**Kick-off: rudder servo for our one-design radio yachts**

We sell 65 cm and 95 cm radio-controlled racing yachts under our own brand and have the equipment made under contract. Skippers need a small digital rudder servo that answers quickly and survives a knock on the rudder. We expect 40,000 a year, for new boats and as spares. Our ex-works ceiling is 9 US dollars, packed with one horn and its screw.

**Performance at 6 V**
- 0.22 N·m at stall, 0.073 N·m held steadily, and 750°/s running free.
- Travel of 90° each way.

**Fit in the boat**
- The servo drops into a tray opening of 24 × 12.5 mm, which has a notch for the lead at one end. Two M2 screws hold it, 28.4 mm apart.
- There is 17 mm of depth below the tray's top face and 18 mm above it, horn and screw included.
- Sheet lines run past on both sides, so the body above the tray may be no wider than 13 mm. The horn may swing over them.
- Skippers swap horns, so the output must be the usual 40-tooth, 4.8 mm spline, tapped M2.
- The pushrod is 1 mm wire and hooks in 8.5 mm from the output axis.
- Pressing on a horn by thumb puts 40 N straight down the output. That must do no harm.
- Mass with lead, without horn: 15 g at most.

**Electrical**
- The receiver supplies 4.8 to 6 V, 1 A steadily and 2 A at peaks. A freshly charged pack gives 7.3 V, which the servo must survive.
- The command is a pulse, 1520 µs at neutral.
- The lead must be at least 160 mm long, with a three-way plug for 0.64 mm pins at 2.54 mm pitch.

**Environment**
- Spray, salt and damp inside the hull, but no immersion.

---

**One narrow window for the ratio**

The pushrod hooks in at 8.5 mm, so stall puts 0.22 / 0.0085 = 26 N on it. The horn sits above the case, so that force also tries to tip the output shaft. The other hard load is the 40 N thumb push.

The opening is 12.5 mm wide. A 12 mm motor would leave 0.25 mm a side for wall and clearance, so I take a 10 mm brushed can with flats 8 mm apart, 12 mm long. A brushless or coreless motor would run cooler, but the price ceiling rules it out. Behind the bridge and lead this motor gives about 1.1 mN·m at stall and 35,600 rpm free.

Those two figures nearly fix the gearing. With 0.72 efficiency over four meshes, the torque needs at least 0.22 / (0.0011 × 0.72) = 278:1. The speed, 750°/s or 125 rpm, allows at most 35,600 / 125 = 285:1. Three stages of 8:32 and one of 7:31 give 283:1. One tooth fewer on the first wheel gives 274 and too little torque; one more gives 293 and too little speed.

Three stages would save a gear, but each would need about 6.6:1. With a 7-tooth pinion at module 0.3 that is a 46-tooth wheel, 13.8 mm across its pitch circle, and the body above the tray may be only 13 mm wide. With four stages the largest wheel is 9.9 mm over its tips. It fits an 11.8 mm cover with 0.2 mm of air and 0.7 mm of wall beside it.

**What goes below the tray, and what above**

The motor stands upright at one end. Lying down, it would need a crown gear. Below the tray's face the stack is floor 0.7, gap 0.65, board 0.8 and motor 12, then the deck that closes it, 15.1 mm in all. The gears stand above the deck.

A potentiometer reads the angle. I put it directly under the output and key it 1:1 into the output gear. Beside the train it would need a gear of its own, whose backlash would go into the reading. Underneath, its shaft also carries the second gear and steadies the output's lower end.

So there are only two gear axes, 6.0 mm apart, plus the motor 5.7 mm further on. The first and third gears turn on a fixed 1.2 mm pin, the second on the potentiometer's shaft. The wheels pass each other by 0.25 mm, and the motor pinion ends 0.3 mm under the third wheel.

**Teeth at stall**

The last mesh carries 0.22 / 0.0048 = 46 N, and each mesh before it, with friction, a little over a quarter of the next: about 12.5 N, then 3.4 N. Face widths follow: 3.0 mm on the output gear, 1.25 mm on the third wheel and 0.6 mm on the first two. I estimate 210 MPa at the output gear's tooth roots, which is far beyond acetal or nylon, so the train is metal.

An unshifted 8-tooth pinion has a 1.65 mm root circle, which leaves 0.11 mm of wall round the 1.43 mm bore of the second gear. A profile shift of +0.53 raises the root to 1.97 mm and the wall to 0.27 mm. The wheels take the same shift with the opposite sign, so the centres stay put.

A gear and its pinion can't be hobbed from one piece, because the cutter has no run-out in a 0.25 mm gap. I hob each pinion right through, turn its lower teeth down to 2.7 mm stubs, and press a wheel with a splined bore on to them. The first two pinions are phosphor bronze, which runs well on steel, and their stub ends are staked. The third is 42CrMo4 steel for the 46 N. That is too hard to stake, so its wheel is pressed on, and the first pinion, 0.05 mm below, shuts it in. The wheels are free-cutting brass. One module throughout, and one 8:32 pair used three times, keep the tooling cheap.

The output gear is cold-headed from C260 brass, because upsetting hardens the metal where the teeth are cut. Its spline has a module of only 0.115, so that end is a separate shaft turned from drawn spline rod. Its knurled 3.2 mm shank is pressed into the gear.

**Holding the output upright**

The link hole is 6 mm above the middle of the upper bearing, and the lower bearing is 10 mm below it. At stall, with the horn square to a pushrod that runs along the case, the upper one sees up to 60 N (42 + 10 in line, 27 across) and the lower one 30 N (16 + 7 in line, 19 across). With the horn at 45° the rod's share is 1.4 times that, which brings them to about 75 N and 35 N. A 5 × 8 × 2 ball bearing takes the first, in a turret close under the spline. For the second, a 2 × 4 × 2 sintered bush in the deck sees 35 / 4 = 9 MPa, so a second ball bearing isn't worth its price. The potentiometer's shaft is 1.4 mm where it enters the gear and sees 35 × 4.5 / 0.27 = 580 MPa, so it has to be hardened.

The middle pin must be held at both ends. Standing free from the deck, it would see up to 49 N × 4.75 mm / 0.17 mm³ = 1,370 MPa, close to where hardened steel yields. So the cover has a lobe beside the turret with a bore for the pin's upper end.

The thumb push goes down through the second gear. After 0.15 mm of float it lands on a collar on the deck. The step of the potentiometer's flat has 0.4 mm of room, so it is never touched.

**Stops**

The controller stops at ±90°, the potentiometer's track ends at ±110°, and solid stops stand at ±95°. A steel pin in the gear's hub meets the ends of a track in the cover. An upright pin inside the tooth roots would stand in the bore through which the bearing reaches its seat, so the pin is radial. Its square head meets the ends flat: 50 N on 0.7 × 1.2 mm is 60 MPa.

**Case, lead and board**

An aluminium middle section would carry heat away better, but its seats would have to be machined. At 40,000 a year and this price I mould all three case parts in PA6-GF30, with 0.8 mm walls and 0.5° of draft. The middle part holds every gear centre below the gears. Four 1.2 × 18 mm screws run from the bottom cover up channels in the middle case and form their thread in the top cover, which they enter by 3.5 mm.

The board lies flat under the motor and potentiometer and is soldered straight to their tabs and legs, so the only wires are the lead's three cores. A notch squeezes the 1.2 mm cores to 1.0 mm, and silicone closes it. The bead may stand only 0.5 mm proud, because case and bead together must pass the 24 mm opening.

**Assembly and service**

Bush, potentiometer, motor, board and lead go into the middle case. The pin and the greased gears stack from above, the output gear is keyed on, and the top cover follows with its bearing. The bottom cover and screws close the case, and the exit is sealed last. Horn and screw are packed loose. Four screws open the case again for a new gear; a new motor means unsoldering and breaking its glue.

**Check against the brief**

- Stall torque: 1.1 mN·m × 283 × 0.72 = 0.224 N·m. That is 2% over, but 0.72 is an estimate, so it isn't shown; to be tested.
- Free speed: 35,600 / 283.4 rpm = 754°/s. Only 0.5% over, before gear drag and motor tolerance, so not shown either; to be tested. A stronger motor must make up any shortfall.
- Steady 0.073 N·m: a third of stall; heating to be tested.
- Travel: ±90°, met.
- Tray: 23.9 × 12 mm with the bead in 24 × 12.5 mm, with only 0.1 mm to spare in length. Whether that covers moulding tolerance and damp swelling has to be worked out. The bead needs a gauge. Tab holes are at 28.4 mm, met.
- Depth below the tray: 15.1 of 17 mm, met. Height above: 16.0 of 18 mm with horn and screw, met. Body width above: 11.8 of 13 mm, met.
- Spline, M2 thread, link hole at 8.5 mm and plug: met.
- Thumb push: has its own path to the deck; to be tested.
- Knock on the rudder: metal teeth in every mesh, but the output gear's must first be harder; to be tested.
- Command: the controller times the 1520 µs pulse; to be tested.
- Mass: 13.25 of 15 g, with no mass entered for the lead's cores (about 1.2 g) or the board's components; to be weighed complete. Lead: 180 mm against 160 mm, met.
- Current at 6 V: 0.83 A at stall and 1.6 A in a reversal, within 1 A and 2 A, met. At 7.3 V they reach 1 A and 2 A, with no margin; survival to be tested.
- Spray: to be tested. There is no shaft seal or gasket, only silicone at the cable exit, waterproof grease in the bearing and a blind thread in the spline. Nylon also takes up water, so the bearing's seat must be checked damp. Seals for shaft and seams, and a coating for the board, still have to be designed.
- Price: not costed; quotes are needed against the 9 dollars. The brushed motor, single ball bearing, shared gear pair and moulded case serve it.

The weakest spot is the output gear's flanks, at an estimated 1,100 MPa at stall. Hard C260 yields at about 430 MPa, and under a line contact at about 1.8 × 430 = 770 MPa, however short the stall. The controller cuts the drive to a third after two seconds of stall, which leaves 640 MPa, but by then the flanks have yielded. The output gear needs a harder metal before release, and the other meshes the same sum.

design.py (build123d, millimetres) builds the pieces and their assembly, and ends with product, the parts list, where each made piece names the folder of its shop programs. Its other words: bodies: what moves as one, the first standing still; joins: how the copies of a body hold; joints: a tree, each at 0 in the pose drawn; stops: copies that meet at the end of a range; couples: gears, screws, belts and cables; cables: drawn only; order: each copy with the way it comes from, and how far; show: about six seconds of the product at work; stands: false if it is held, hung or bolted down; mounted: what a wall, door or bench holds; set: formed after fitting; beside: lies by the product; in_place: wound, tied or threaded where it sits; yearly: how many are made in a year; spec: the ratings, loads, sizes and flows of such a product; drives: what moves each axis; tools: tool points with their payload. Part 1 of 2:

FILE: design.py
import math

from build123d import *


# Case
CASE_L, CASE_W, HEIGHT = 23.4, 12, 28.4
WALL, CORNER_R, EDGE_R, INNER_R, DRAFT = 0.8, 0.8, 0.15, 0.25, 0.5
SLOPE = math.tan(math.radians(DRAFT))
BOTTOM_H, FLOOR = 3.8, 0.7
SEAM_Z = 15.1
MIDDLE_H = SEAM_Z - BOTTOM_H
TOP_L, TOP_W = CASE_L - 2 * MIDDLE_H * SLOPE, CASE_W - 2 * MIDDLE_H * SLOPE
SCREW_X, SCREW_Y = 10.1, 4.4
SCREW_SPOTS = [(sx * SCREW_X, sy * SCREW_Y) for sx in (-1, 1) for sy in (-1, 1)]
SCREW_D, SCREW_L, SCREW_HEAD_D, SCREW_HEAD_H = 1.2, 18, 2, 0.5
SCREW_HOLE_D, PILOT_D, PILOT_DEPTH = 1.4, 1, 4.4
RECESS_R, RECESS_DEPTH = 1.1, 0.6  # the screw heads sit in notches at the corners
GUIDE_R, GUIDE_SLOT, GUIDE_MOUTH_D, GUIDE_FROM = 1.6, 0.9, 2.3, 1  # channels that lead the screws up to the deck
LIP_H, ARC_LIP_H, LIP_T, LIP_PLAY, PILOT_PLAY, LEAD_IN = 0.8, 0.5, 0.8, 0.05, 0.02, 0.3
WELL_D, WELL_DEPTH = 10, 0.3  # the first wheel lies in a well of the deck
WELL_Z = SEAM_Z - WELL_DEPTH
UNDER_DECK_Z = WELL_Z - WALL

# Gear train: (module, teeth, profile shift, tip diameter), 283:1 in four stages
# Contact ratios are 1.22 in the first stage and 1.30 in the others, and 1.14 and 1.16 with all play taken up
MODULE = 0.3
MOTOR_PINION, FIRST_WHEEL = (MODULE, 7, 0.6, 2.94), (MODULE, 31, -0.6, 9.57)
PINION, WHEEL = (MODULE, 8, 0.53, 3.24), (MODULE, 32, -0.53, 9.9)  # second, third and last stage
PRESSURE_ANGLE, BACKLASH = 20, 0.015
FIRST_B, SECOND_B, THIRD_B, OUTPUT_B, MOTOR_PINION_B = 0.6, 0.6, 1.25, 3, 1.5
STUB_D, STUB_BORE, STUB_MOUTH_D, STUB_PRESS, STUB_PLAY = 2.7, 2.2, 2.6, 0.015, 0.02  # stub teeth that carry the wheels
STAKE_D, STAKE_DEPTH, STAKE_STOCK, STUB_CHAMFER = 3.2, 0.2, 0.04, 0.15  # the bronze stubs' ends are staked into a recess
THIRD_PRESS = 0.02  # the steel pinion is too hard to stake and is only pressed in; the first pinion under it shuts its wheel in
THIRD_STUB_D = STUB_D - STUB_PRESS + THIRD_PRESS
INTERFERENCE, PINION_PRESS, PIN_PRESS, SLIP_PLAY, BORE_PLAY, RUN_PLAY, BREAK = 0.02, 0.015, 0.01, 0.02, 0.03, 0.05, 0.1
END_PLAY, STACK_PLAY, DECK_GAP, WHEEL_GAP = 0.05, 0.1, 0.2, 0.25  # each stack of gears floats 0.15 between deck and cover
OUTPUT_X = -5.5
PIN_X = OUTPUT_X + MODULE * (PINION[1] + WHEEL[1]) / 2
MOTOR_X = PIN_X + MODULE * (MOTOR_PINION[1] + FIRST_WHEEL[1]) / 2
FIRST_Z = WELL_Z + DECK_GAP
MOTOR_PINION_Z = WELL_Z + STACK_PLAY
SECOND_Z = FIRST_Z + FIRST_B + WHEEL_GAP
THIRD_Z = SECOND_Z + SECOND_B + WHEEL_GAP
OUTPUT_Z = THIRD_Z + THIRD_B + WHEEL_GAP
LEDGE_Z = OUTPUT_Z + OUTPUT_B + DECK_GAP
FIRST_L = THIRD_Z - END_PLAY - FIRST_Z
SECOND_L = OUTPUT_Z - STACK_PLAY - SECOND_Z
THIRD_L = LEDGE_Z - END_PLAY - THIRD_Z
PIN_D, PIN_L, PIN_SEAT, PIN_BOSS_D = 1.2, 12, 2.6, 2.8  # pressed into the deck, a slip fit in the cover
THRUST_BORE, THRUST_D, THRUST_TO = 4.4, 6, 1

# Output gear and its splined shaft, from the underside of the gear
OUTPUT_L = HEIGHT - OUTPUT_Z
BEARING_BORE, BEARING_D, BEARING_B, BEARING_Z = 5, 8, 2, 22.8  # MR85
INNER_RING_D, OUTER_RING_BORE, SEAT_PRESS = 5.9, 7.2, 0.06  # the bearing stays in the cover and slips over the journal
JOURNAL_PLAY = 0.02  # the shank's press takes half of it
BUSH_D, BUSH_L, BUSH_PRESS, BUSH_BOSS_D = 4, 2, 0.04, 5.6  # the lower bearing, a sintered bush in the deck
HUB_D, HUB_H, SHOULDER_D, SHOULDER_H = 7.6, 4.5, 5.7, BEARING_Z - OUTPUT_Z
SPLINE_D, SPLINE_L, SPLINE_ANGLE = 4.8, 2.2, 30
SPLINE = (0.115, 40, 0, SPLINE_D)  # 40-tooth micro servo spline
NECK_D, NECK_L, SPLINE_CHAMFER = 4.2, 0.5, 0.2
JOURNAL_H = OUTPUT_L - SPLINE_L - NECK_L
THREAD_D, THREAD_PITCH, THREAD_MOUTH_D = 2, 0.4, 2.2
THREAD_L, TAP_DRILL_D, TAP_DRILL_L = 3.8, 1.6, 4.6  # blind
SHANK_D, SHANK_L, SHANK_PRESS, REAM_ROOM = 3.2, 2.7, 0.015, 0.6  # the shaft's knurled shank ends above the potentiometer's socket
SOCKET_L, SOCKET_PLAY, KEY_L, KEY_ROOM = 2.6, 0.01, 1.4, 0.4  # round socket and D-hole for the potentiometer's shaft
STOP_D, STOP_L, STOP_HOLE_D, STOP_HOLE_L, STOP_HEAD, STOP_REACH = 1, 1.9, 0.95, 2.1, 1.4, 4.75
STOP_H = OUTPUT_B + STOP_HEAD / 2
TRAVEL, STOP_ANGLE = 90, 95  # the controller's limit, and the stops beyond it; the potentiometer's track ends at 110

# Top cover, from the seam
TAB_SPAN, TAB_T, TAB_R, TAB_HOLE_D, TAB_HOLE_PITCH, TAB_SLOT = 33, 2.2, 1, 2.2, 28.4, 1.2
DECK_H, TURRET_H, TURRET_D, LOBE_D, BEVEL = 6.3, 10.5, 11.6, 6.1, 0.5
PANEL_END, PANEL_W, PANEL_R, PANEL_DEPTH = 10.6, 10.7, 0.4, 0.1
BLEND_R, SLOT_MOUTH_R = 0.15, 0.2
MARK_X, MARK_D, MARK_DEPTH, PIP_D, SPOT_D, SPOT_H = 7.3, 2.2, 0.15, 0.7, 2.4, 0.15
SHAFT_HOLE_D = 5.2
ROOM_W, ROOM_H, POST_R = 10.2, DECK_H - PANEL_DEPTH - WALL, 1.3
ROOM_END = TOP_L / 2 - WALL
WHEEL_ROOM_R = 5.2  # leaves 0.2 round the wheels, and 0.7 of wall beside them
RING_RELIEF_D, RING_RELIEF = 6.6, 0.1

# Bought units and their seats
MOTOR_D, MOTOR_FLATS, MOTOR_L, MOTOR_CAP_L, MOTOR_SHAFT_D = 10, 8, 12, 1.8, 1
MOTOR_BOSS_D, MOTOR_BOSS_H, MOTOR_TAIL_D, MOTOR_TAIL_H, MOTOR_TAB_Y = 4, 0.6, 3, 0.6, 3.2
CAN_T, ROTOR_D, ROTOR_L, AIR_GAP, COIL_H, COMMUTATOR_D = 0.4, 6.2, 5, 0.2, 0.7, 2
MOTOR_PLAY, MOTOR_SINK, MOTOR_RIB_Y, MOTOR_RIB_H, RIB_T = 0.05, 0.15, 1.8, 6, 0.7
MOTOR_Z = UNDER_DECK_Z + MOTOR_SINK
POT_W, POT_H, POT_CORNER, POT_SPIGOT_D, POT_JOURNAL_D = 9, 6, 2.5, 3.2, 2
POT_SHAFT_D, POT_FLAT = 1.4, 0.45
POT_LEG_X, POT_LEG_PITCH, POT_RIB_X, POT_RIB_H, POT_PRESS = 1.3, 2.2, 1.6, 6, 0.04
POT_Z = WELL_Z - BUSH_L - WALL
LEG_W, LEG_T, LEG_PROUD = 0.6, 0.25, 0.2

# Board
BOARD_L, BOARD_W, BOARD_T, BOARD_X, BOARD_CORNER = 19, 9, 0.8, -0.3, 1.9
BOARD_Z = MOTOR_Z - MOTOR_L - BOARD_T
BOARD_HOLE_D, LEG_HOLE_D, WIRE_HOLE_D, WIRE_PAD_X = 3.4, 0.8, 0.6, -8.2
CAPACITOR_X, DIMPLE_D, DIMPLE_DEPTH = 3.6, 2, 0.2  # the motor's capacitor is the one part under the board that is over 0.4 high
BOARD_RIBS_X, BOARD_RIB_L, SIDE_RIBS_X, END_RIB_Y, BOARD_PLAY = (-6.6, 8.4), 4, (-5.5, 0), 2.8, 0.2

# Lead, plug and sealant
WIRE_D, WIRE_PITCH, NOTCH_W, NOTCH_H = 1.2, 1.25, 4.2, 1  # the notch squeezes the cores by a sixth
WIRE_Z = BOTTOM_H + NOTCH_H / 2
SEAL_W, SEAL_H, SEAL_T = 8, 4.2, 0.5  # case and bead pass a tray opening of 24
PLUG_L, PLUG_H, PLUG_T, PLUG_PITCH = 14.2, 7.8, 2.6, 2.54  # JR servo socket for 0.64 square pins
PLUG_NOSE_L, PLUG_BEVEL, WAY, MOUTH, MOUTH_L = 9.2, 0.7, 1.8, 0.9, 0.8
WINDOW_FROM, LATCH_FROM, WINDOW_TO, LATCH_W = 3.4, 5.7, 8.8, 1.3
CONTACT_W, CONTACT_T, WING_H, CRIMP_FROM, CRIMP_TO = 1.6, 0.2, 0.4, 9, 13
PLUG_AT = (-12.9, -8.6, PLUG_H / 2)

# Horn and its screw, which are packed loose
HORN_HUB_D, HORN_H, HORN_T, HORN_TIP_D, HORN_REACH, HORN_LINK_D, HORN_EDGE_R = 7.6, 4.2, 1.5, 6.4, 8.5, 1.2, 0.3
HORN_SOCKET_DEPTH, HORN_HOLE_D, HORN_PAD_D, HORN_PAD_H = 2, 2.3, 4.8, 0.15
HORN_PLAY, HORN_GRIP = 0.02, 0.015  # clear of the spline's tips, and tight on its flanks
HORN_RECESS_D, HORN_RECESS_DEPTH = 4.4, 0.8
HORN_AT, HORN_TURN = (5.9, -25.6, 0), -81
HORN_SCREW_L, HORN_SCREW_HEAD_D, HORN_SCREW_HEAD_H, CUP_D, CUP_DEPTH = 4.5, 3.5, 1.3, 1.1, 0.2
HORN_SCREW_AT = (-7.4, -31, HORN_SCREW_HEAD_H)

UP = (Align.CENTER, Align.CENTER, Align.MIN)
DOWN = (Align.CENTER, Align.CENTER, Align.MAX)


def polar(radius, angle):
    return radius * math.cos(angle), radius * math.sin(angle)


def tip_d(gear):
    return gear[3]


def root_d(gear):
    module, teeth, shift, _ = gear
    return module * (teeth - 2.5 + 2 * shift)


def half_tooth(gear, radius, pressure_angle=PRESSURE_ANGLE, backlash=BACKLASH):
    """Half the angle that an involute tooth takes up at that radius, in radians."""
    module, teeth, shift, _ = gear
    alpha = math.radians(pressure_angle)
    roll = math.acos(min(module * teeth / 2 * math.cos(alpha) / radius, 1))
    thickness = module * (math.pi / 2 + 2 * shift * math.tan(alpha)) - backlash
    return thickness / (module * teeth) + math.tan(alpha) - alpha - math.tan(roll) + roll


def toothed(gear, outside_d, pressure_angle=PRESSURE_ANGLE, backlash=BACKLASH):
    """The section of a spur gear or spline, with a tooth on +x."""
    module, teeth, *_ = gear
    root, tip = root_d(gear) / 2, outside_d / 2
    foot = max(root, module * teeth / 2 * math.cos(math.radians(pressure_angle)))
    radii = [foot + (tip - foot) * k for k in (0, 0.15, 0.4, 0.7, 1)]
    if foot > root:
        radii[0] = root
    flank = [(r, half_tooth(gear, r, pressure_angle, backlash)) for r in radii]
    pitch = 2 * math.pi / teeth
    with BuildSketch() as section:
        with BuildLine():
            for middle in (k * pitch for k in range(teeth)):
                rise = [polar(r, middle - half) for r, half in flank]
                fall = [polar(r, middle + half) for r, half in reversed(flank)]
                Spline(rise)
                ThreePointArc(rise[-1], polar(tip, middle), fall[0])
                Spline(fall)
                ThreePointArc(fall[-1], polar(root, middle + pitch / 2), polar(root, middle + pitch - flank[0][1]))
        make_face()
    return section.sketch


def stub_outline():
    """The corners of a wheel's splined bore, which takes its pinion's stub teeth: tight on their tips, free on their flanks."""
    teeth, root, tip = PINION[1], STUB_BORE / 2, (STUB_D - STUB_PRESS) / 2
    flank = [(r, half_tooth(PINION, r, backlash=BACKLASH - STUB_PLAY)) for r in (root, (root + tip) / 2, tip)]
    land = [(tip, flank[-1][1] * k) for k in (-0.5, 0, 0.5)]
    tooth = [(r, -half) for r, half in flank] + land + [(r, half) for r, half in reversed(flank)] + [(root, math.pi / teeth)]
    return [polar(r, 2 * math.pi * k / teeth + turn) for k in range(teeth) for r, turn in tooth]


def meshing(gear, turn, direction, mate):
    """The angle at which mate, lying in that direction from gear, has a gap for gear's tooth."""
    return (direction + 180 + 180 / mate[1] - (turn - direction) * gear[1] / mate[1]) % (360 / mate[1])


THIRD_TURN = meshing(WHEEL, 0, 0, PINION)
SECOND_TURN = meshing(WHEEL, THIRD_TURN, 180, PINION)
FIRST_TURN = meshing(WHEEL, SECOND_TURN, 0, PINION)
MOTOR_TURN = meshing(FIRST_WHEEL, FIRST_TURN, 0, MOTOR_PINION)


def shell_block(length, width, corner, height):
    """A drafted block with its top edges rounded."""
    with BuildPart() as block:
        with BuildSketch():
            RectangleRounded(length, width, corner)
        extrude(amount=height, taper=DRAFT)
        fillet(block.edges().group_by(Axis.Z)[-1], EDGE_R)
    return block.part


def shell_inside():
    """The plan of the room at the lower seam."""
    with BuildSketch() as plan:
        RectangleRounded(CASE_L - 2 * WALL, CASE_W - 2 * WALL, CORNER_R)
    return plan.sketch


def corner_block(x, y, radius):
    """The plan of a block that reaches from that radius round a screw out over the corner of the case."""
    reach = CASE_W / 2
    with BuildSketch() as plan:
        with Locations((x + math.copysign(reach / 2 - radius, x), y + math.copysign(reach / 2 - radius, y))):
            RectangleRounded(reach, reach, radius)
    return plan.sketch


def gear_room():
    """The plan of the top cover's room, with two screw posts at the motor end."""
    post_x, post_y = SCREW_X - POST_R, SCREW_Y - POST_R
    side = [(OUTPUT_X, ROOM_W / 2), (post_x, ROOM_W / 2), (post_x, post_y), (ROOM_END, post_y)]
    with BuildSketch() as plan:
        with BuildLine():
            Polyline([(x, -y) for x, y in side] + side[::-1], close=True)
        make_face()
        fillet([v for v in plan.vertices() if abs(v.X - post_x) < 0.01 and abs(v.Y) < SCREW_Y], POST_R)
    return plan.sketch


def hollow(plan, depth):
    """The drafted room inside a shell, with its inside corners rounded."""
    with BuildPart() as room:
        extrude(plan, amount=depth, taper=DRAFT)
        fillet(room.edges().group_by(Axis.Z)[-1 if depth > 0 else 0], INNER_R)
    return room.part


def tower(d, height):
    """A drafted round tower with its top edge rounded."""
    with BuildPart() as block:
        Cone(d / 2, d / 2 - height * SLOPE, height, align=UP)
        fillet(block.edges().sort_by(Axis.Z)[-1], EDGE_R)
    return block.part


def wheel_room(height):
    """A drafted round room for the wheels on one axis."""
    with BuildPart() as room:
        Cone(WHEEL_ROOM_R, WHEEL_ROOM_R - height * SLOPE, height, align=UP)
        fillet(room.edges().sort_by(Axis.Z)[-1], EDGE_R)
    return room.part


def blend_profile(wall):
    """The section of a blend at the foot of a wall that stands at that x; the rest of it lies in the wall and the floor."""
    with BuildSketch() as section:
        with Locations((wall, 0)):
            Rectangle(2 * BLEND_R, 2 * BLEND_R)
        with Locations((wall + BLEND_R - SLIP_PLAY, BLEND_R - SLIP_PLAY)):
            Circle(BLEND_R, mode=Mode.SUBTRACT)
            Rectangle(2 * BLEND_R, BLEND_R, align=(Align.CENTER, Align.MIN), mode=Mode.SUBTRACT)
            Rectangle(BLEND_R, 2 * BLEND_R, align=(Align.MIN, Align.CENTER), mode=Mode.SUBTRACT)
    return section.sketch


def tower_blend(d):
    """The blend round a tower's foot, which runs out at the rounded edges of the deck."""
    with BuildPart() as blend:
        with BuildSketch(Plane.XZ):
            add(blend_profile(d / 2))
        revolve(axis=Axis.Z)
        Box(TOP_L, TOP_W - 2 * (DECK_H * SLOPE + EDGE_R), DECK_H, mode=Mode.INTERSECT)
    return blend.part


def make_top_cover():
    stop_level = LEDGE_Z - SEAM_Z
    seat_level = BEARING_Z - SEAM_Z
    roof_level = TURRET_H - WALL
    tower_foot = DECK_H - 2 * EDGE_R
    with BuildPart() as cover:
        add(shell_block(TOP_L, TOP_W, CORNER_R, DECK_H))
        # Bevel on the far edge of the deck
        with BuildSketch(Plane.XZ):
            with Locations((TOP_L / 2 - DECK_H * SLOPE, DECK_H)):
                Rectangle(BEVEL * math.sqrt(2), BEVEL * math.sqrt(2), rotation=45)
        extrude(amount=CASE_W, both=True, mode=Mode.SUBTRACT)
        # Mounting tabs with keyholes for M2 screws, and a blend at their roots
        add(shell_block(TAB_SPAN, TOP_W, TAB_R, TAB_T))
        with BuildSketch() as keyholes:
            with PolarLocations(TAB_HOLE_PITCH / 2, 2):
                Circle(TAB_HOLE_D / 2)
                Rectangle(TAB_SPAN - TAB_HOLE_PITCH, TAB_SLOT, align=(Align.MIN, Align.CENTER))
            with PolarLocations(TAB_SPAN / 2, 2):
                Rectangle(TAB_SLOT, TOP_W / 2, align=(Align.MIN, Align.CENTER))
            fillet([v for v in keyholes.vertices() if abs(abs(v.X) - TAB_SPAN / 2) < 0.01 and abs(v.Y) < TAB_SLOT], SLOT_MOUTH_R)
        extrude(amount=TAB_T, mode=Mode.SUBTRACT)
        with BuildSketch(*[Plane((0, 0, TAB_T), x_dir=(way, 0, 0), z_dir=(0, -way, 0)) for way in (-1, 1)]):
            add(blend_profile(TOP_L / 2 - TAB_T * SLOPE))
        extrude(amount=TOP_W / 2 - CORNER_R, both=True)
        # Blend round the turret, sunk panel and round mark
        with Locations((OUTPUT_X, 0, DECK_H)):
            add(tower_blend(TURRET_D))
        with BuildSketch(Plane.XY.offset(DECK_H - PANEL_DEPTH)):
            with Locations((OUTPUT_X, 0)):
                RectangleRounded(PANEL_END - OUTPUT_X, PANEL_W, PANEL_R, align=(Align.MIN, Align.CENTER))
        extrude(amount=WALL, mode=Mode.SUBTRACT)
        with BuildSketch(Plane.XY.offset(DECK_H - PANEL_DEPTH)):
            with Locations((MARK_X, 0)):
                Circle(MARK_D / 2)
                Circle(PIP_D / 2, mode=Mode.SUBTRACT)
        extrude(amount=-MARK_DEPTH, mode=Mode.SUBTRACT)
        # Turret, lobe and the spot over the middle pin
        for x, d in ((OUTPUT_X, TURRET_D), (PIN_X, LOBE_D)):
            with Locations((x, 0, tower_foot)):
                add(tower(d, TURRET_H - tower_foot))
            with Locations((x, 0, DECK_H - PANEL_DEPTH)):
                add(tower_blend(d))
        with Locations((PIN_X, 0, TURRET_H)):
            Cylinder(SPOT_D / 2, SPOT_H, align=UP)
        # Gear room
        add(hollow(gear_room(), ROOM_H), mode=Mode.SUBTRACT)
        # Room round the wheels on both axes, and round the third pinion
        turret_r = TURRET_D / 2 - WALL
        lobe_r = LOBE_D / 2 - WALL
        with Locations((OUTPUT_X, 0)):
            add(wheel_room(stop_level), mode=Mode.SUBTRACT)
        with Locations((PIN_X, 0)):
            add(wheel_room(OUTPUT_Z + DECK_GAP - SEAM_Z), mode=Mode.SUBTRACT)
            Cylinder(lobe_r, stop_level, align=UP, mode=Mode.SUBTRACT)
        # Track of the stop pin; its ends lie flat against the pin's head
        apex = STOP_HEAD / 2 / math.sin(math.radians(STOP_ANGLE))
        end_x, end_y = polar(TURRET_D / 2, math.radians(180 - STOP_ANGLE))
        with BuildSketch(Plane.XY.offset(stop_level)):
            with Locations((OUTPUT_X, 0)):
                Circle(turret_r)
                Polygon((apex, 0), (apex + end_x, -end_y), (TURRET_D, 0), (apex + end_x, end_y), align=None, mode=Mode.SUBTRACT)
                Circle(BEARING_D / 2 + RUN_PLAY)
        extrude(amount=seat_level - stop_level, mode=Mode.SUBTRACT)
        # Seat of the MR85 bearing, relief over its inner ring and shaft hole
        with Locations((OUTPUT_X, 0, seat_level)):
            Cone(BEARING_D / 2 + RUN_PLAY, (BEARING_D - SEAT_PRESS) / 2, LEAD_IN, align=UP, mode=Mode.SUBTRACT)
            Cylinder((BEARING_D - SEAT_PRESS) / 2, BEARING_B, align=UP, mode=Mode.SUBTRACT)
            Cylinder(RING_RELIEF_D / 2, BEARING_B + RING_RELIEF, align=UP, mode=Mode.SUBTRACT)
            Cylinder(SHAFT_HOLE_D / 2, TURRET_H, align=UP, mode=Mode.SUBTRACT)
        # The lobe is cored out round the boss of the middle pin
        with BuildSketch(Plane.XY.offset(stop_level)):
            with Locations((PIN_X, 0)):
                Circle(lobe_r)
                Circle(PIN_BOSS_D / 2, mode=Mode.SUBTRACT)
            with Locations((OUTPUT_X, 0)):
                Circle(TURRET_D / 2 - WALL / 2, mode=Mode.SUBTRACT)
        extrude(amount=roof_level - stop_level, taper=DRAFT, mode=Mode.SUBTRACT)
        with Locations((PIN_X, 0, stop_level)):
            Cylinder((PIN_D + SLIP_PLAY) / 2, roof_level - stop_level, align=UP, mode=Mode.SUBTRACT)
            Cone(PIN_D / 2 + 2 * BREAK, PIN_D / 2, LEAD_IN, align=UP, mode=Mode.SUBTRACT)
        # Pilot holes of the case screws
        with Locations(*SCREW_SPOTS):
            Cylinder(PILOT_D / 2, PILOT_DEPTH, align=UP, mode=Mode.SUBTRACT)
            Cone(SCREW_HOLE_D / 2, PILOT_D / 2, LEAD_IN, align=UP, mode=Mode.SUBTRACT)
    return cover.part


def screw_guide(x, y):
    """A channel that hangs from the deck at z = 0. It is slit toward the inside of the case; at the motor end the can closes it."""
    length = UNDER_DECK_Z - BOTTOM_H - GUIDE_FROM
    inside_x, slot = (MOTOR_X, SCREW_HOLE_D - BREAK) if x > 0 else (OUTPUT_X, GUIDE_SLOT)
    with BuildPart() as guide:
        with BuildSketch():
            add(corner_block(x, y, GUIDE_R))
            RectangleRounded(CASE_L - WALL, CASE_W - WALL, CORNER_R, mode=Mode.INTERSECT)
        extrude(amount=-length, taper=DRAFT)
        with Locations((MOTOR_X, 0)):
            Cone(MOTOR_D / 2 + BREAK + length * SLOPE, MOTOR_D / 2 + BREAK, length, align=DOWN, mode=Mode.SUBTRACT)
        with BuildSketch(Plane.XY.offset(-length)):
            with Locations((x, y)):
                Rectangle(2 * GUIDE_R, slot + 2 * length * SLOPE, rotation=math.degrees(math.atan2(-y, inside_x - x)), align=(Align.MIN, Align.CENTER))
        extrude(amount=length, taper=DRAFT, mode=Mode.SUBTRACT)
        with Locations((x, y)):
            Cone(SCREW_HOLE_D / 2 + length * SLOPE, SCREW_HOLE_D / 2, length, align=DOWN, mode=Mode.SUBTRACT)
        with Locations((x, y, -length)):
            Cone(GUIDE_MOUTH_D / 2, SCREW_HOLE_D / 2, GUIDE_FROM, align=UP, mode=Mode.SUBTRACT)
    return guide.part


def make_middle_case():
    ceiling, well = UNDER_DECK_Z - BOTTOM_H, WELL_Z - BOTTOM_H
    under_deck = Plane.XY.offset(ceiling)
    pocket = MOTOR_FLATS / 2 + MOTOR_PLAY
    with BuildPart() as case:
        with BuildSketch():
            RectangleRounded(CASE_L, CASE_W, CORNER_R + MIDDLE_H * SLOPE)
        extrude(amount=MIDDLE_H, taper=DRAFT)
        add(hollow(shell_inside(), ceiling), mode=Mode.SUBTRACT)
        # Motor pocket: the can's face is sunk into the deck, and a cross wall and two ribs take its flats
        with BuildSketch(under_deck.offset(MOTOR_SINK)):
            with Locations((MOTOR_X, 0)):
                Circle(MOTOR_D / 2 + MOTOR_PLAY)
                Rectangle(2 * pocket, CASE_W, mode=Mode.INTERSECT)
        extrude(amount=-MOTOR_SINK - INNER_R, mode=Mode.SUBTRACT)
        with BuildSketch(under_deck):
            with Locations((MOTOR_X - pocket, 0)):
                Rectangle(WALL, CASE_W - WALL, align=(Align.MAX, Align.CENTER))
            with Locations(*[(MOTOR_X + pocket, side * MOTOR_RIB_Y) for side in (-1, 1)]):
                Rectangle(CASE_L / 2 - WALL / 2 - MOTOR_X - pocket, WALL, align=(Align.MIN, Align.CENTER))
        extrude(amount=-MOTOR_RIB_H, taper=DRAFT)
        # Four ribs grip the potentiometer
        grip = POT_W / 2 - POT_PRESS
        for side in (-1, 1):
            with BuildSketch(*[Plane.YZ.offset(OUTPUT_X + way * POT_RIB_X) for way in (-1, 1)]):
                outline = [(grip, ceiling), (grip, ceiling - POT_RIB_H + 2 * LEAD_IN), (grip + LEAD_IN, ceiling - POT_RIB_H),
                           (CASE_W / 2 - WALL / 2, ceiling - POT_RIB_H), (CASE_W / 2 - WALL / 2, ceiling)]
                Polygon([(side * y, z) for y, z in outline[::side]], align=None)
            extrude(amount=RIB_T / 2, both=True)
        # Channels for the four screws, which take the place of the room's fillet
        with Locations(*[(x, y, ceiling) for x, y in SCREW_SPOTS]):
            Cylinder(SCREW_HEAD_D / 2, WALL, align=DOWN, mode=Mode.SUBTRACT)
        with Locations((0, 0, ceiling)):
            add([screw_guide(x, y) for x, y in SCREW_SPOTS])
        # Lips that locate the top cover
        with BuildSketch(Plane.XY.offset(MIDDLE_H)):
            with Locations((OUTPUT_X, 0)):
                Circle(WHEEL_ROOM_R - PILOT_PLAY)
                Circle(WHEEL_ROOM_R - PILOT_PLAY - LIP_T, mode=Mode.SUBTRACT)
                Rectangle(CASE_W, CASE_W, align=(Align.MIN, Align.CENTER), mode=Mode.SUBTRACT)
        extrude(amount=ARC_LIP_H)
        chamfer(case.edges().group_by(Axis.Z)[-1], EDGE_R)
        with BuildSketch(Plane.XY.offset(MIDDLE_H)):
            with Locations((ROOM_END - PILOT_PLAY, 0)):
                Rectangle(LIP_T, 2 * (SCREW_Y - POST_R - PILOT_PLAY), align=(Align.MAX, Align.CENTER))
        extrude(amount=LIP_H)
        chamfer(case.edges().group_by(Axis.Z)[-1], LEAD_IN)
        # Well of the first wheel, with the thrust face, boss and hole of the middle pin
        thrust_h = DECK_GAP - END_PLAY
        with Locations((PIN_X, 0, well)):
            Cylinder(WELL_D / 2, WELL_DEPTH, align=UP, mode=Mode.SUBTRACT)
            Cylinder(PIN_BOSS_D / 2, thrust_h, align=UP)
        with BuildSketch(under_deck):
            with Locations((PIN_X, 0)):
                Circle(PIN_BOSS_D / 2)
        extrude(amount=-PIN_SEAT, taper=DRAFT)
        with Locations((PIN_X, 0, well + thrust_h)):
            Cylinder((PIN_D - PIN_PRESS) / 2, PIN_SEAT + thrust_h, align=DOWN, mode=Mode.SUBTRACT)
            Cone(PIN_D / 2 - BREAK, PIN_D / 2 + BREAK, LEAD_IN, align=DOWN, mode=Mode.SUBTRACT)
        # A push on the spline passes through the second gear into this collar, which is open toward the first wheel
        with BuildSketch(Plane.XY.offset(MIDDLE_H)):
            with Locations((OUTPUT_X, 0)):
                Circle(THRUST_D / 2)
                Circle(THRUST_BORE / 2, mode=Mode.SUBTRACT)
            with Locations((OUTPUT_X + THRUST_TO, 0)):
                Rectangle(THRUST_D, THRUST_D, align=(Align.MIN, Align.CENTER), mode=Mode.SUBTRACT)
        extrude(amount=SECOND_Z - END_PLAY - SEAM_Z, taper=DRAFT)
        # Boss and seat of the output's lower bush
        with BuildSketch(under_deck):
            with Locations((OUTPUT_X, 0)):
                Circle(BUSH_BOSS_D / 2)
        extrude(amount=-BUSH_L, taper=DRAFT)
        with Locations((OUTPUT_X, 0, well)):
            Cylinder((BUSH_D - BUSH_PRESS) / 2, BUSH_L, align=DOWN, mode=Mode.SUBTRACT)
            Cone((BUSH_D - BUSH_PRESS) / 2, BUSH_D / 2 + BREAK, WELL_DEPTH, align=UP, mode=Mode.SUBTRACT)
        # Tight holes centre the potentiometer and the motor, and four more pass the screws
        for x, z, d in [(OUTPUT_X, POT_Z, POT_SPIGOT_D - INTERFERENCE), (MOTOR_X, MOTOR_Z, MOTOR_BOSS_D - INTERFERENCE)]:
            with Locations((x, 0, z - BOTTOM_H)):
                Cylinder(d / 2, SEAM_Z - z, align=UP, mode=Mode.SUBTRACT)
                Cone(d / 2 + LEAD_IN / 2, d / 2, LEAD_IN, align=UP, mode=Mode.SUBTRACT)
        with Locations(*[(x, y, ceiling) for x, y in SCREW_SPOTS]):
            Cylinder(SCREW_HOLE_D / 2, MIDDLE_H - ceiling, align=UP, mode=Mode.SUBTRACT)
        # Notch that grips the lead against the bottom cover's rim
        with Locations((-CASE_L / 2, 0, 0)):
            Box(4 * WALL, NOTCH_W, NOTCH_H, align=UP, mode=Mode.SUBTRACT)
    return case.part


def make_bottom_cover():
    rim = Plane.XY.offset(BOTTOM_H)
    floor = Plane.XY.offset(FLOOR)
    with BuildPart() as cover:
        with BuildSketch(rim):
            RectangleRounded(CASE_L, CASE_W, CORNER_R + MIDDLE_H * SLOPE)
        extrude(amount=-BOTTOM_H, taper=DRAFT)
        fillet(cover.edges().group_by(Axis.Z)[0], EDGE_R)
        with Locations((0, 0, BOTTOM_H)):
            add(hollow(shell_inside(), FLOOR - BOTTOM_H), mode=Mode.SUBTRACT)
        # Posts and pads over the screw heads, and ribs that back the board
        for radius, top in ((POST_R, BOARD_Z + BOARD_T - BOARD_PLAY), (RECESS_R + WALL, BOARD_Z - BOARD_PLAY)):
            with BuildSketch(floor):
                add([corner_block(x, y, radius) for x, y in SCREW_SPOTS])
                RectangleRounded(CASE_L - WALL, CASE_W - WALL, CORNER_R, mode=Mode.INTERSECT)
            extrude(amount=top - FLOOR)
        with BuildSketch(floor):
            with Locations(*[(x, 0) for x in BOARD_RIBS_X]):
                Rectangle(RIB_T, BOARD_RIB_L)
        extrude(amount=BOARD_Z - BOARD_PLAY - FLOOR)
        # Dimple under the motor's capacitor
        with Locations((CAPACITOR_X, 0, FLOOR)):
            Cylinder(DIMPLE_D / 2, DIMPLE_DEPTH, align=DOWN, mode=Mode.SUBTRACT)
        # Eight ribs pass the board and rise above the rim, to locate the cover in the middle case
        side_ribs = [(Plane.YZ.offset(x), way, BOARD_W / 2 + BOARD_PLAY, CASE_W / 2 - WALL) for x in SIDE_RIBS_X for way in (-1, 1)]
        end_ribs = [(Plane.XZ.offset(side * END_RIB_Y), way, MOTOR_X + MOTOR_FLATS / 2 + BOARD_PLAY, CASE_L / 2 - WALL) for side in (-1, 1) for way in (-1, 1)]
        for plane, way, inner, wall in side_ribs + end_ribs:
            outline = [(inner, FLOOR), (wall + WALL / 2, FLOOR), (wall + WALL / 2, BOTTOM_H), (wall - LIP_PLAY, BOTTOM_H),
                       (wall - LIP_PLAY, BOTTOM_H + LIP_H - LEAD_IN), (wall - EDGE_R, BOTTOM_H + LIP_H),
                       (inner + EDGE_R, BOTTOM_H + LIP_H), (inner, BOTTOM_H + LIP_H - LEAD_IN)]
            with BuildSketch(plane):
                Polygon([(way * u, z) for u, z in outline[::way]], align=None)
            extrude(amount=RIB_T / 2, both=True)
        # Corner notches for the screw heads, and the screws' holes
        with BuildSketch():
            add([corner_block(x, y, RECESS_R) for x, y in SCREW_SPOTS])
        extrude(amount=RECESS_DEPTH, mode=Mode.SUBTRACT)
        with Locations(*SCREW_SPOTS):
            Cylinder(SCREW_HOLE_D / 2, BOARD_Z + BOARD_T, align=UP, mode=Mode.SUBTRACT)
    return cover.part


# Half section of the end of the stub teeth, as turned for staking, as staked, and where they are only pressed in: (diameter, height)
STUB_TURNED = [(STUB_D - 2 * STUB_CHAMFER, -STAKE_STOCK), (STUB_D, STUB_CHAMFER - STAKE_STOCK)]
STUB_STAKED = [(STAKE_D, 0), (STAKE_D, STAKE_DEPTH), (STUB_D, STAKE_DEPTH)]
STUB_PRESSED = [(THIRD_STUB_D - 2 * STUB_CHAMFER, 0), (THIRD_STUB_D, STUB_CHAMFER)]


def pinion(gear, length, bore_d, stub_l=0, stub_end=STUB_STAKED):
    """A pinion; the teeth at its lower end are turned down to stubs that carry a wheel."""
    foot, stub_d = stub_end[0][1], stub_end[-1][0]
    with BuildPart() as part:
        with BuildSketch(Plane.XY.offset(foot)):
            add(toothed(gear, tip_d(gear)))
        extrude(amount=length - foot, dir=(0, 0, 1))
        if stub_l:
            with BuildSketch(Plane.XZ):
                Polygon((tip_d(gear), foot), (tip_d(gear), stub_l), (stub_d / 2, stub_l), *[(d / 2, z) for d, z in reversed(stub_end)], align=None)
            revolve(axis=Axis.Z, mode=Mode.SUBTRACT)
        Cylinder(bore_d / 2, 2 * length, mode=Mode.SUBTRACT)
        chamfer([edge for edge in part.edges().filter_by(GeomType.CIRCLE) if edge.is_closed], BREAK)
    return part.part


def wheel(gear, width, staked=True):
    """A wheel with a splined bore, which has a lead-in above and, if its pinion is staked, a recess below."""
    with BuildPart() as part:
        extrude(toothed(gear, tip_d(gear)), amount=width, dir=(0, 0, 1))
        with BuildSketch():
            Polygon(stub_outline(), align=None)
        extrude(amount=width, mode=Mode.SUBTRACT)
        with Locations((0, 0, width)):
            Cone(0, STUB_MOUTH_D / 2, STUB_MOUTH_D / 2, align=DOWN, mode=Mode.SUBTRACT)
        if staked:
            Cylinder(STAKE_D / 2, STAKE_DEPTH, align=UP, mode=Mode.SUBTRACT)
    return part.part


def make_motor_pinion():
    return pinion(MOTOR_PINION, MOTOR_PINION_B, MOTOR_SHAFT_D - PINION_PRESS)


def make_first_pinion():
    return pinion(PINION, FIRST_L, PIN_D + BORE_PLAY, FIRST_B)


def make_second_pinion():
    return pinion(PINION, SECOND_L, POT_SHAFT_D + BORE_PLAY, SECOND_B)


def make_third_pinion():
    return pinion(PINION, THIRD_L, PIN_D + BORE_PLAY, THIRD_B, STUB_PRESSED)


def make_first_wheel():
    return wheel(FIRST_WHEEL, FIRST_B)


def make_second_wheel():
    return wheel(WHEEL, SECOND_B)


def make_third_wheel():
    return wheel(WHEEL, THIRD_B, staked=False)


def keyed(d, flat):
    """The section of a shaft with one flat, which faces +x."""
    with BuildSketch() as section:
        Circle(d / 2)
        with Locations((flat, 0)):
            Rectangle(d, d, align=(Align.MIN, Align.CENTER), mode=Mode.SUBTRACT)
    return section.sketch


# Half section of the output gear's hub, bearing shoulder and journal: (diameter, height)
HUB_PROFILE = [(HUB_D, OUTPUT_B), (HUB_D, HUB_H), (SHOULDER_D, HUB_H), (SHOULDER_D, SHOULDER_H), (BEARING_BORE - JOURNAL_PLAY, SHOULDER_H),
               (BEARING_BORE - JOURNAL_PLAY, JOURNAL_H - SPLINE_CHAMFER), (BEARING_BORE - JOURNAL_PLAY - 2 * SPLINE_CHAMFER, JOURNAL_H)]
# Half section of the output shaft's shank and neck, from the shoulder between them: (diameter, height)
SHANK_PROFILE = [(SHANK_D - 2 * BREAK, -SHANK_L), (SHANK_D + SHANK_PRESS, LEAD_IN - SHANK_L), (SHANK_D + SHANK_PRESS, 0), (NECK_D, 0), (NECK_D, NECK_L)]


def make_output_gear():
    """Gear, hub and journal in one piece, so that stop pin, potentiometer's flat and teeth keep their angles."""
    with BuildPart() as gear:
        extrude(toothed(WHEEL, tip_d(WHEEL)), amount=OUTPUT_B, dir=(0, 0, 1))
        with BuildSketch(Plane.XZ):
            Polygon((0, OUTPUT_B), *[(d / 2, z) for d, z in HUB_PROFILE], (0, JOURNAL_H), align=None)
        revolve(axis=Axis.Z)
        # Reamed seat of the shaft's shank
        with Locations((0, 0, JOURNAL_H)):
            Cylinder(SHANK_D / 2 - BREAK, SHANK_L + REAM_ROOM, align=DOWN, mode=Mode.SUBTRACT)
            Cylinder(SHANK_D / 2, SHANK_L + BREAK, align=DOWN, mode=Mode.SUBTRACT)
            Cone(0, SHANK_D / 2 + SPLINE_CHAMFER, SHANK_D / 2 + SPLINE_CHAMFER, align=DOWN, mode=Mode.SUBTRACT)
        # A round socket takes the bending of the potentiometer's shaft; the D-hole above it, a close slip fit, only turns it
        Cylinder((POT_SHAFT_D + SOCKET_PLAY) / 2, SOCKET_L, align=UP, mode=Mode.SUBTRACT)
        extrude(keyed(POT_SHAFT_D + SOCKET_PLAY, POT_FLAT), amount=JOURNAL_H, mode=Mode.SUBTRACT)
        Cone(POT_SHAFT_D / 2 + SPLINE_CHAMFER, 0, POT_SHAFT_D / 2 + SPLINE_CHAMFER, align=UP, mode=Mode.SUBTRACT)
        # Hole of the stop pin
        with BuildSketch(Plane.YZ.offset(-HUB_D / 2)):
            with Locations((0, STOP_H)):
                Circle(STOP_HOLE_D / 2)
        extrude(amount=STOP_HOLE_L, mode=Mode.SUBTRACT)
    return gear.part


def make_output_shaft():
    """The splined end; its shoulder, at z = 0, seats on the output gear's journal."""
    top = NECK_L + SPLINE_L
    with BuildPart() as shaft:
        with BuildSketch(Plane.XY.offset(NECK_L)):
            add(toothed(SPLINE, SPLINE_D, SPLINE_ANGLE, 0))
        extrude(amount=SPLINE_L, dir=(0, 0, 1))
        with BuildSketch(Plane.XZ):
            Polygon((SPLINE_D / 2 - SPLINE_CHAMFER, top), (SPLINE_D / 2 + SPLINE_CHAMFER, top - 2 * SPLINE_CHAMFER),
                    (SPLINE_D / 2 + SPLINE_CHAMFER, top), align=None)
        revolve(axis=Axis.Z, mode=Mode.SUBTRACT)
        # Neck and shank
        with BuildSketch(Plane.XZ):
            Polygon((0, -SHANK_L), *[(d / 2, z) for d, z in SHANK_PROFILE], (0, NECK_L), align=None)
        revolve(axis=Axis.Z)
        # Blind M2 thread for the horn screw
        with Locations((0, 0, top)):
            Cylinder(TAP_DRILL_D / 2, TAP_DRILL_L, align=DOWN, mode=Mode.SUBTRACT)
            Cylinder(THREAD_D / 2, THREAD_L, align=DOWN, mode=Mode.SUBTRACT)
            Cone(0, THREAD_MOUTH_D / 2, THREAD_MOUTH_D / 2, align=DOWN, mode=Mode.SUBTRACT)
    return shaft.part


def make_stop_pin():
    """Its knurled shank is pressed in up to the square head, which lies on the gear's face and so can't turn."""
    with BuildPart() as pin:
        Cylinder(STOP_D / 2, STOP_L, align=DOWN)
        chamfer(pin.edges().sort_by(Axis.Z)[0], LEAD_IN, BREAK)
        Box(STOP_HEAD, STOP_HEAD, STOP_REACH - HUB_D / 2, align=UP)
    return pin.part


def make_horn():
    with BuildPart() as horn:
        with BuildSketch():
            with BuildLine():
                lean = math.acos((HORN_HUB_D - HORN_TIP_D) / 2 / HORN_REACH)
                hub_x, hub_y = polar(HORN_HUB_D / 2, lean)
                tip_x, tip_y = polar(HORN_TIP_D / 2, lean)
                Line((HORN_REACH + tip_x, tip_y), (hub_x, hub_y))
                ThreePointArc((hub_x, hub_y), (-HORN_HUB_D / 2, 0), (hub_x, -hub_y))
                Line((hub_x, -hub_y), (HORN_REACH + tip_x, -tip_y))
                ThreePointArc((HORN_REACH + tip_x, -tip_y), (HORN_REACH + HORN_TIP_D / 2, 0), (HORN_REACH + tip_x, tip_y))
            make_face()
        extrude(amount=HORN_T, dir=(0, 0, 1), taper=DRAFT)
        fillet(horn.edges().group_by(Axis.Z)[-1], HORN_EDGE_R)
        add(tower(HORN_HUB_D - 2 * HORN_PLAY, HORN_H))
        with Locations((HORN_REACH, 0, HORN_T)):
            Cylinder(HORN_PAD_D / 2, HORN_PAD_H, align=UP)
        # Socket for the 40-tooth spline, a push fit, with its lead-in
        with BuildSketch(Plane.XY.offset(HORN_H)):
            add(toothed(SPLINE, SPLINE_D + HORN_PLAY, SPLINE_ANGLE, HORN_GRIP))
        extrude(amount=HORN_SOCKET_DEPTH, dir=(0, 0, -1), mode=Mode.SUBTRACT)
        with Locations((0, 0, HORN_H)):
            Cone(SPLINE_D / 2 - LEAD_IN, SPLINE_D / 2 + BREAK, LEAD_IN + BREAK, align=DOWN, mode=Mode.SUBTRACT)
        Cylinder(HORN_HOLE_D / 2, HORN_H, align=UP, mode=Mode.SUBTRACT)
        Cylinder(HORN_RECESS_D / 2, HORN_RECESS_DEPTH, align=UP, mode=Mode.SUBTRACT)
        with Locations((HORN_REACH, 0)):
            Cylinder(HORN_LINK_D / 2, HORN_T + HORN_PAD_H, align=UP, mode=Mode.SUBTRACT)
    return horn.part


MOTOR_TABS = [(MOTOR_X, side * MOTOR_TAB_Y) for side in (1, -1)]
POT_LEGS = [(POT_LEG_X, way * POT_LEG_PITCH) for way in (1, 0, -1)]
WIRE_PADS = [(WIRE_PAD_X, way * WIRE_PITCH) for way in (1, 0, -1)]
BOARD_OUTLINE = [(BOARD_X + sx * (BOARD_L / 2 - cut_x), sy * (BOARD_W / 2 - cut_y))
                 for sx, sy in ((1, 1), (-1, 1), (-1, -1), (1, -1))
                 for cut_x, cut_y in ((0, BOARD_CORNER), (BOARD_CORNER, 0))[::sx * sy]]


def make_board():
    with BuildPart() as board:
        with BuildSketch():
            Polygon(BOARD_OUTLINE, align=None)
            with Locations((MOTOR_X, 0)):
                Circle(BOARD_HOLE_D / 2, mode=Mode.SUBTRACT)
            with Locations(*MOTOR_TABS, *POT_LEGS):
                Circle(LEG_HOLE_D / 2, mode=Mode.SUBTRACT)
            with Locations(*WIRE_PADS):
                Circle(WIRE_HOLE_D / 2, mode=Mode.SUBTRACT)
        extrude(amount=BOARD_T)
    return board.part


def make_motor_stator():
    """Can, two magnets, end cap and tabs; the front face is at z = 0."""
    room_l = MOTOR_L - MOTOR_CAP_L - CAN_T
    with BuildPart() as motor:
        with BuildSketch():
            Circle(MOTOR_D / 2)
            Rectangle(MOTOR_FLATS, MOTOR_D, mode=Mode.INTERSECT)
        extrude(amount=-MOTOR_L)
        fillet(motor.edges().group_by(Axis.Z)[-1], LEAD_IN)
        Cylinder(MOTOR_BOSS_D / 2, MOTOR_BOSS_H, align=UP)
        with BuildSketch(Plane.XY.offset(-CAN_T)):
            Circle(ROTOR_D / 2 + AIR_GAP)
            Rectangle(MOTOR_FLATS - 2 * CAN_T, MOTOR_D / 2)
        extrude(amount=-room_l, mode=Mode.SUBTRACT)
        with Locations((0, 0, -MOTOR_L)):
            Cylinder(MOTOR_TAIL_D / 2, MOTOR_TAIL_H, align=DOWN)
            with Locations(*[(0, y) for _, y in MOTOR_TABS]):
                Box(LEG_W, LEG_T, BOARD_T + LEG_PROUD, align=DOWN)
        with Locations((0, 0, -MOTOR_L)):
            Cylinder((MOTOR_SHAFT_D + SLIP_PLAY) / 2, MOTOR_L + MOTOR_BOSS_H, align=UP, mode=Mode.SUBTRACT)
    return motor.part


def make_motor_rotor():
    """Shaft, three wound poles and commutator."""
    stack_top = -CAN_T - 2 * COIL_H
    with BuildPart() as rotor:
        with Locations((0, 0, END_PLAY - MOTOR_L)):
            Cylinder(MOTOR_SHAFT_D / 2, MOTOR_L - END_PLAY + MOTOR_PINION_Z - MOTOR_Z + MOTOR_PINION_B, align=UP)
        chamfer(rotor.edges().filter_by(GeomType.CIRCLE), BREAK)
        with Locations((0, 0, MOTOR_CAP_L - MOTOR_L + END_PLAY)):
            Cylinder(COMMUTATOR_D / 2, MOTOR_L - MOTOR_CAP_L - CAN_T - 2 * END_PLAY, align=UP)
        with BuildSketch(Plane.XY.offset(stack_top)):
            Circle(ROTOR_D / 2)
            with PolarLocations(ROTOR_D / 2, 3, start_angle=60):
                Rectangle(ROTOR_D / 2, COIL_H, mode=Mode.SUBTRACT)
        extrude(amount=-ROTOR_L)
        with BuildSketch(Plane.XY.offset(stack_top + COIL_H)):
            with PolarLocations(ROTOR_D / 4, 3):
                RectangleRounded(ROTOR_D / 4, COMMUTATOR_D, LEAD_IN)
        extrude(amount=-ROTOR_L - 2 * COIL_H)
    return rotor.part


def make_potentiometer():
    """Body, spigot and three legs; the front face is at z = 0."""
    leg_x, leg_top = POT_LEG_X - OUTPUT_X, LEAD_IN + LEG_T - POT_H
    leg_end = BOARD_Z - LEG_PROUD - POT_Z
    with BuildPart() as pot:
        with BuildSketch() as plan:
            Rectangle(POT_W, POT_W)
            chamfer(plan.vertices(), POT_CORNER)
        extrude(amount=-POT_H)
        Cylinder(POT_SPIGOT_D / 2, WALL - STACK_PLAY, align=UP)
        with BuildSketch(*[Plane.XZ.offset(y) for _, y in POT_LEGS]):
            Polygon((POT_W / 2 - WALL, leg_top), (POT_W / 2 - WALL, leg_top - LEG_T), (leg_x - LEG_T / 2, leg_top - LEG_T), (leg_x - LEG_T / 2, leg_end),
                    (leg_x + LEG_T / 2, leg_end), (leg_x + LEG_T / 2, leg_top), align=None)
        extrude(amount=LEG_W / 2, both=True)
        with Locations((0, 0, WALL - POT_H)):
            Cylinder((POT_JOURNAL_D + RUN_PLAY) / 2, POT_H, align=UP, mode=Mode.SUBTRACT)
    return pot.part


def make_potentiometer_shaft():
    """It runs in the deck's bush, carries the second gear, and keys into the output gear.
    The step of its flat stands 0.4 clear in there, and the output sinks only 0.15 on to the thrust collar."""
    foot = WALL + END_PLAY - POT_H
    journal_top, key_from = SECOND_Z - DECK_GAP - POT_Z, OUTPUT_Z + SOCKET_L - KEY_ROOM - POT_Z
    with BuildPart() as shaft:
        with Locations((0, 0, foot)):
            Cylinder(POT_JOURNAL_D / 2, journal_top - foot, align=UP)
            chamfer(shaft.edges().sort_by(Axis.Z)[-1], BREAK)
            Cylinder(POT_SHAFT_D / 2, key_from - foot, align=UP)
        with BuildSketch(Plane.XY.offset(key_from)):
            add(keyed(POT_SHAFT_D, POT_FLAT))
        extrude(amount=KEY_L)
        chamfer(shaft.edges().group_by(Axis.Z)[-1], BREAK)
    return shaft.part


def make_bush():
    # It runs closer than the potentiometer's own bore, so that side loads go into the deck
    with BuildPart() as bush:
        Cylinder(BUSH_D / 2, BUSH_L, align=UP)
        Cylinder((POT_JOURNAL_D + SLIP_PLAY) / 2, BUSH_L, align=UP, mode=Mode.SUBTRACT)
        chamfer(bush.edges().filter_by(GeomType.CIRCLE), BREAK)
    return bush.part


def make_bearing_inner():
    with BuildPart() as ring:
        with BuildSketch():
            Circle(INNER_RING_D / 2)
            Circle(BEARING_BORE / 2, mode=Mode.SUBTRACT)
        extrude(amount=BEARING_B)
    return ring.part


def make_bearing_outer():
    with BuildPart() as ring:
        Cylinder(BEARING_D / 2, BEARING_B, align=UP)
        chamfer(ring.edges().filter_by(GeomType.CIRCLE), BREAK)
        Cylinder((INNER_RING_D + RUN_PLAY) / 2, BEARING_B, align=UP, mode=Mode.SUBTRACT)
        with Locations((0, 0, 0), (0, 0, BEARING_B)):
            Cylinder(OUTER_RING_BORE / 2, 2 * LEAD_IN, mode=Mode.SUBTRACT)
    return ring.part


def make_middle_pin():
    with BuildPart() as pin:
        Cylinder(PIN_D / 2, PIN_L, align=UP)
        chamfer(pin.edges().filter_by(GeomType.CIRCLE), PIN_D / 10)
    return pin.part


def pan_head_screw(d, length, head_d, head_h):
    with BuildPart() as screw:
        Cylinder(head_d / 2, head_h, align=UP)
        fillet(screw.edges().sort_by(Axis.Z)[-1], head_h / 2)
        Cylinder(d / 2, length, align=DOWN)
        chamfer(screw.edges().sort_by(Axis.Z)[0], d / 8)
        # Cross recess
        with BuildSketch(Plane.XZ, Plane.YZ):
            Polygon((-0.3 * head_d, head_h), (-0.1 * head_d, head_h / 4), (0.1 * head_d, head_h / 4), (0.3 * head_d, head_h), align=None)
        extrude(amount=d / 8, both=True, mode=Mode.SUBTRACT)
    return screw.part


def make_case_screw():
    return pan_head_screw(SCREW_D, SCREW_L, SCREW_HEAD_D, SCREW_HEAD_H)


def make_horn_screw():
    with BuildPart() as screw:
        add(pan_head_screw(THREAD_D, HORN_SCREW_L, HORN_SCREW_HEAD_D, HORN_SCREW_HEAD_H))
        # Thread rolling leaves a cup in the tip
        with Locations((0, 0, -HORN_SCREW_L)):
            Cone(CUP_D / 2, CUP_D / 4, CUP_DEPTH, align=UP, mode=Mode.SUBTRACT)
    return screw.part

def make_plug_housing():
    """The mouths are at x = 0 and the latch windows face -y."""
    ways = [(0, way * PLUG_PITCH) for way in (1, 0, -1)]
    skin = (PLUG_T - WAY) / 2
    with BuildPart() as plug:
        with BuildSketch(Plane.YZ) as nose:
            Rectangle(PLUG_T, PLUG_H)
            chamfer(nose.vertices().group_by(Axis.X)[-1], PLUG_BEVEL)
        extrude(amount=PLUG_NOSE_L)
        with BuildSketch(Plane.YZ.offset(PLUG_NOSE_L)):
            Rectangle(PLUG_T, PLUG_H)
        extrude(amount=PLUG_L - PLUG_NOSE_L)
        with BuildSketch(Plane.YZ.offset(MOUTH_L)):
            with Locations(*ways):
                RectangleRounded(WAY, WAY, LEAD_IN)
        extrude(amount=PLUG_L, mode=Mode.SUBTRACT)
        with BuildSketch(Plane.YZ):
            with Locations(*ways):
                Rectangle(WAY - 2 * BREAK, WAY - 2 * BREAK)
        extrude(amount=MOUTH_L, taper=math.degrees(math.atan((WAY - 2 * BREAK - MOUTH) / 2 / MOUTH_L)), mode=Mode.SUBTRACT)
        # Windows, each with its latch tongue
        with BuildSketch(Plane.XZ.offset(PLUG_T / 2)):
            with Locations(*ways):
                with Locations((WINDOW_FROM, 0)):
                    Rectangle(WINDOW_TO - WINDOW_FROM, WAY, align=(Align.MIN, Align.CENTER))
        extrude(amount=-skin - LEAD_IN, mode=Mode.SUBTRACT)
        with BuildSketch(*[Plane.XY.offset(z) for _, z in ways]):
            face = -PLUG_T / 2
            Polygon((LATCH_FROM, face + BREAK), (WINDOW_TO, face + BREAK), (WINDOW_TO, face + skin), (LATCH_FROM + 1, face + skin),
                    (LATCH_FROM, face + 2 * skin), align=None)
        extrude(amount=LATCH_W / 2, both=True)
    return plug.part


def make_plug_contact():
    """A crimp socket, placed from the housing's mouth."""
    box_end = LATCH_FROM - END_PLAY
    with BuildPart() as contact:
        with BuildSketch(Plane.YZ.offset(MOUTH_L)):
            RectangleRounded(CONTACT_W, CONTACT_W, LEAD_IN)
            Rectangle(CONTACT_W - 2 * CONTACT_T, CONTACT_W - 2 * CONTACT_T, mode=Mode.SUBTRACT)
        extrude(amount=box_end - MOUTH_L)
        # The two wings behind which the latch drops
        with Locations(*[(box_end, -CONTACT_W / 2, side * CONTACT_W / 4) for side in (-1, 1)]):
            Box(MOUTH, 2 * WING_H, 2 * CONTACT_T, align=(Align.MAX, Align.CENTER, Align.CENTER))
        with Locations((box_end, CONTACT_W / 2, 0)):
            Box(CRIMP_TO - box_end, CONTACT_T, MOUTH, align=(Align.MIN, Align.MAX, Align.CENTER))
        with BuildSketch(Plane.YZ.offset(CRIMP_FROM)):
            Circle(CONTACT_W / 2 - END_PLAY)
            Circle(WIRE_D / 2, mode=Mode.SUBTRACT)
        extrude(amount=CRIMP_TO - CRIMP_FROM)
    return contact.part


def make_cable_seal():
    """A bead of sealant on the end wall, which also fills the notch round the three cores."""
    with BuildPart() as seal:
        for rise, size in ((0, 1), (0.5, 0.95), (0.85, 0.8), (1, 0.6)):
            with BuildSketch(Plane.YZ.offset(-rise * SEAL_T)):
                Ellipse(size * SEAL_W / 2, size * SEAL_H / 2)
        loft()
        with BuildSketch(Plane.YZ):
            Rectangle(NOTCH_W, NOTCH_H)
        extrude(amount=WALL)
        # It bulges behind the wall
        with BuildSketch(Plane.YZ.offset(WALL)):
            RectangleRounded(NOTCH_W + LEAD_IN, NOTCH_H + 2 * WALL, WALL)
        extrude(amount=LEAD_IN)
        with BuildSketch(Plane.YZ):
            with Locations(*[(y, 0) for _, y in WIRE_PADS]):
                Circle(WIRE_D / 2)
        extrude(amount=2 * WALL, both=True, mode=Mode.SUBTRACT)
    return seal.part


if __name__ == "__main__":
    case_screw, plug_contact = make_case_screw(), make_plug_contact()
    assembly = Compound(children=[
        Location((0, 0, BOTTOM_H)) * make_middle_case(),  # Middle case-1
        Location((0, 0, SEAM_Z)) * make_top_cover(),  # Top cover-1
        Location((0, 0, 0)) * make_bottom_cover(),  # Bottom cover-1
        *[Location((x, y, RECESS_DEPTH), (180, 0, 0)) * case_screw for x, y in SCREW_SPOTS],  # Case screw
        Location((MOTOR_X, 0, MOTOR_Z)) * make_motor_stator(),  # Motor stator-1
        Location((MOTOR_X, 0, MOTOR_Z)) * make_motor_rotor(),  # Motor rotor-1
        Location((MOTOR_X, 0, MOTOR_PINION_Z), (0, 0, MOTOR_TURN)) * make_motor_pinion(),  # Motor pinion-1
        Location((OUTPUT_X, 0, POT_Z)) * make_potentiometer(),  # Potentiometer-1
        Location((OUTPUT_X, 0, POT_Z)) * make_potentiometer_shaft(),  # Potentiometer shaft-1
        Location((OUTPUT_X, 0, WELL_Z - BUSH_L)) * make_bush(),  # Bush-1
        Location((0, 0, BOARD_Z)) * make_board(),  # Board-1
        Location((PIN_X, 0, WELL_Z - PIN_SEAT)) * make_middle_pin(),  # Middle pin-1
        Location((PIN_X, 0, FIRST_Z), (0, 0, FIRST_TURN)) * make_first_wheel(),  # First wheel-1
        Location((PIN_X, 0, FIRST_Z), (0, 0, FIRST_TURN)) * make_first_pinion(),  # First pinion-1
        Location((OUTPUT_X, 0, SECOND_Z), (0, 0, SECOND_TURN)) * make_second_wheel(),  # Second wheel-1
        Location((OUTPUT_X, 0, SECOND_Z), (0, 0, SECOND_TURN)) * make_second_pinion(),  # Second pinion-1
        Location((PIN_X, 0, THIRD_Z), (0, 0, THIRD_TURN)) * make_third_wheel(),  # Third wheel-1
        Location((PIN_X, 0, THIRD_Z), (0, 0, THIRD_TURN)) * make_third_pinion(),  # Third pinion-1
        Location((OUTPUT_X, 0, OUTPUT_Z)) * make_output_gear(),  # Output gear-1
        Location((OUTPUT_X, 0, OUTPUT_Z + JOURNAL_H)) * make_output_shaft(),  # Output shaft-1
        Location((OUTPUT_X - HUB_D / 2, 0, OUTPUT_Z + STOP_H), (0, -90, 0)) * make_stop_pin(),  # Stop pin-1
        Location((OUTPUT_X, 0, BEARING_Z)) * make_bearing_inner(),  # Bearing inner ring-1
        Location((OUTPUT_X, 0, BEARING_Z)) * make_bearing_outer(),  # Bearing outer ring-1
        Location((-CASE_L / 2, 0, WIRE_Z)) * make_cable_seal(),  # Cable seal-1
        Location(PLUG_AT) * make_plug_housing(),  # Plug housing-1
        *[Location(Vector(PLUG_AT) + (0, 0, way * PLUG_PITCH)) * plug_contact for way in (1, 0, -1)],  # Plug contact
        Location(HORN_AT, (0, 0, HORN_TURN)) * make_horn(),  # Horn-1
        Location(HORN_SCREW_AT, (180, 0, 0)) * make_horn_screw(),  # Horn screw-1
    ])
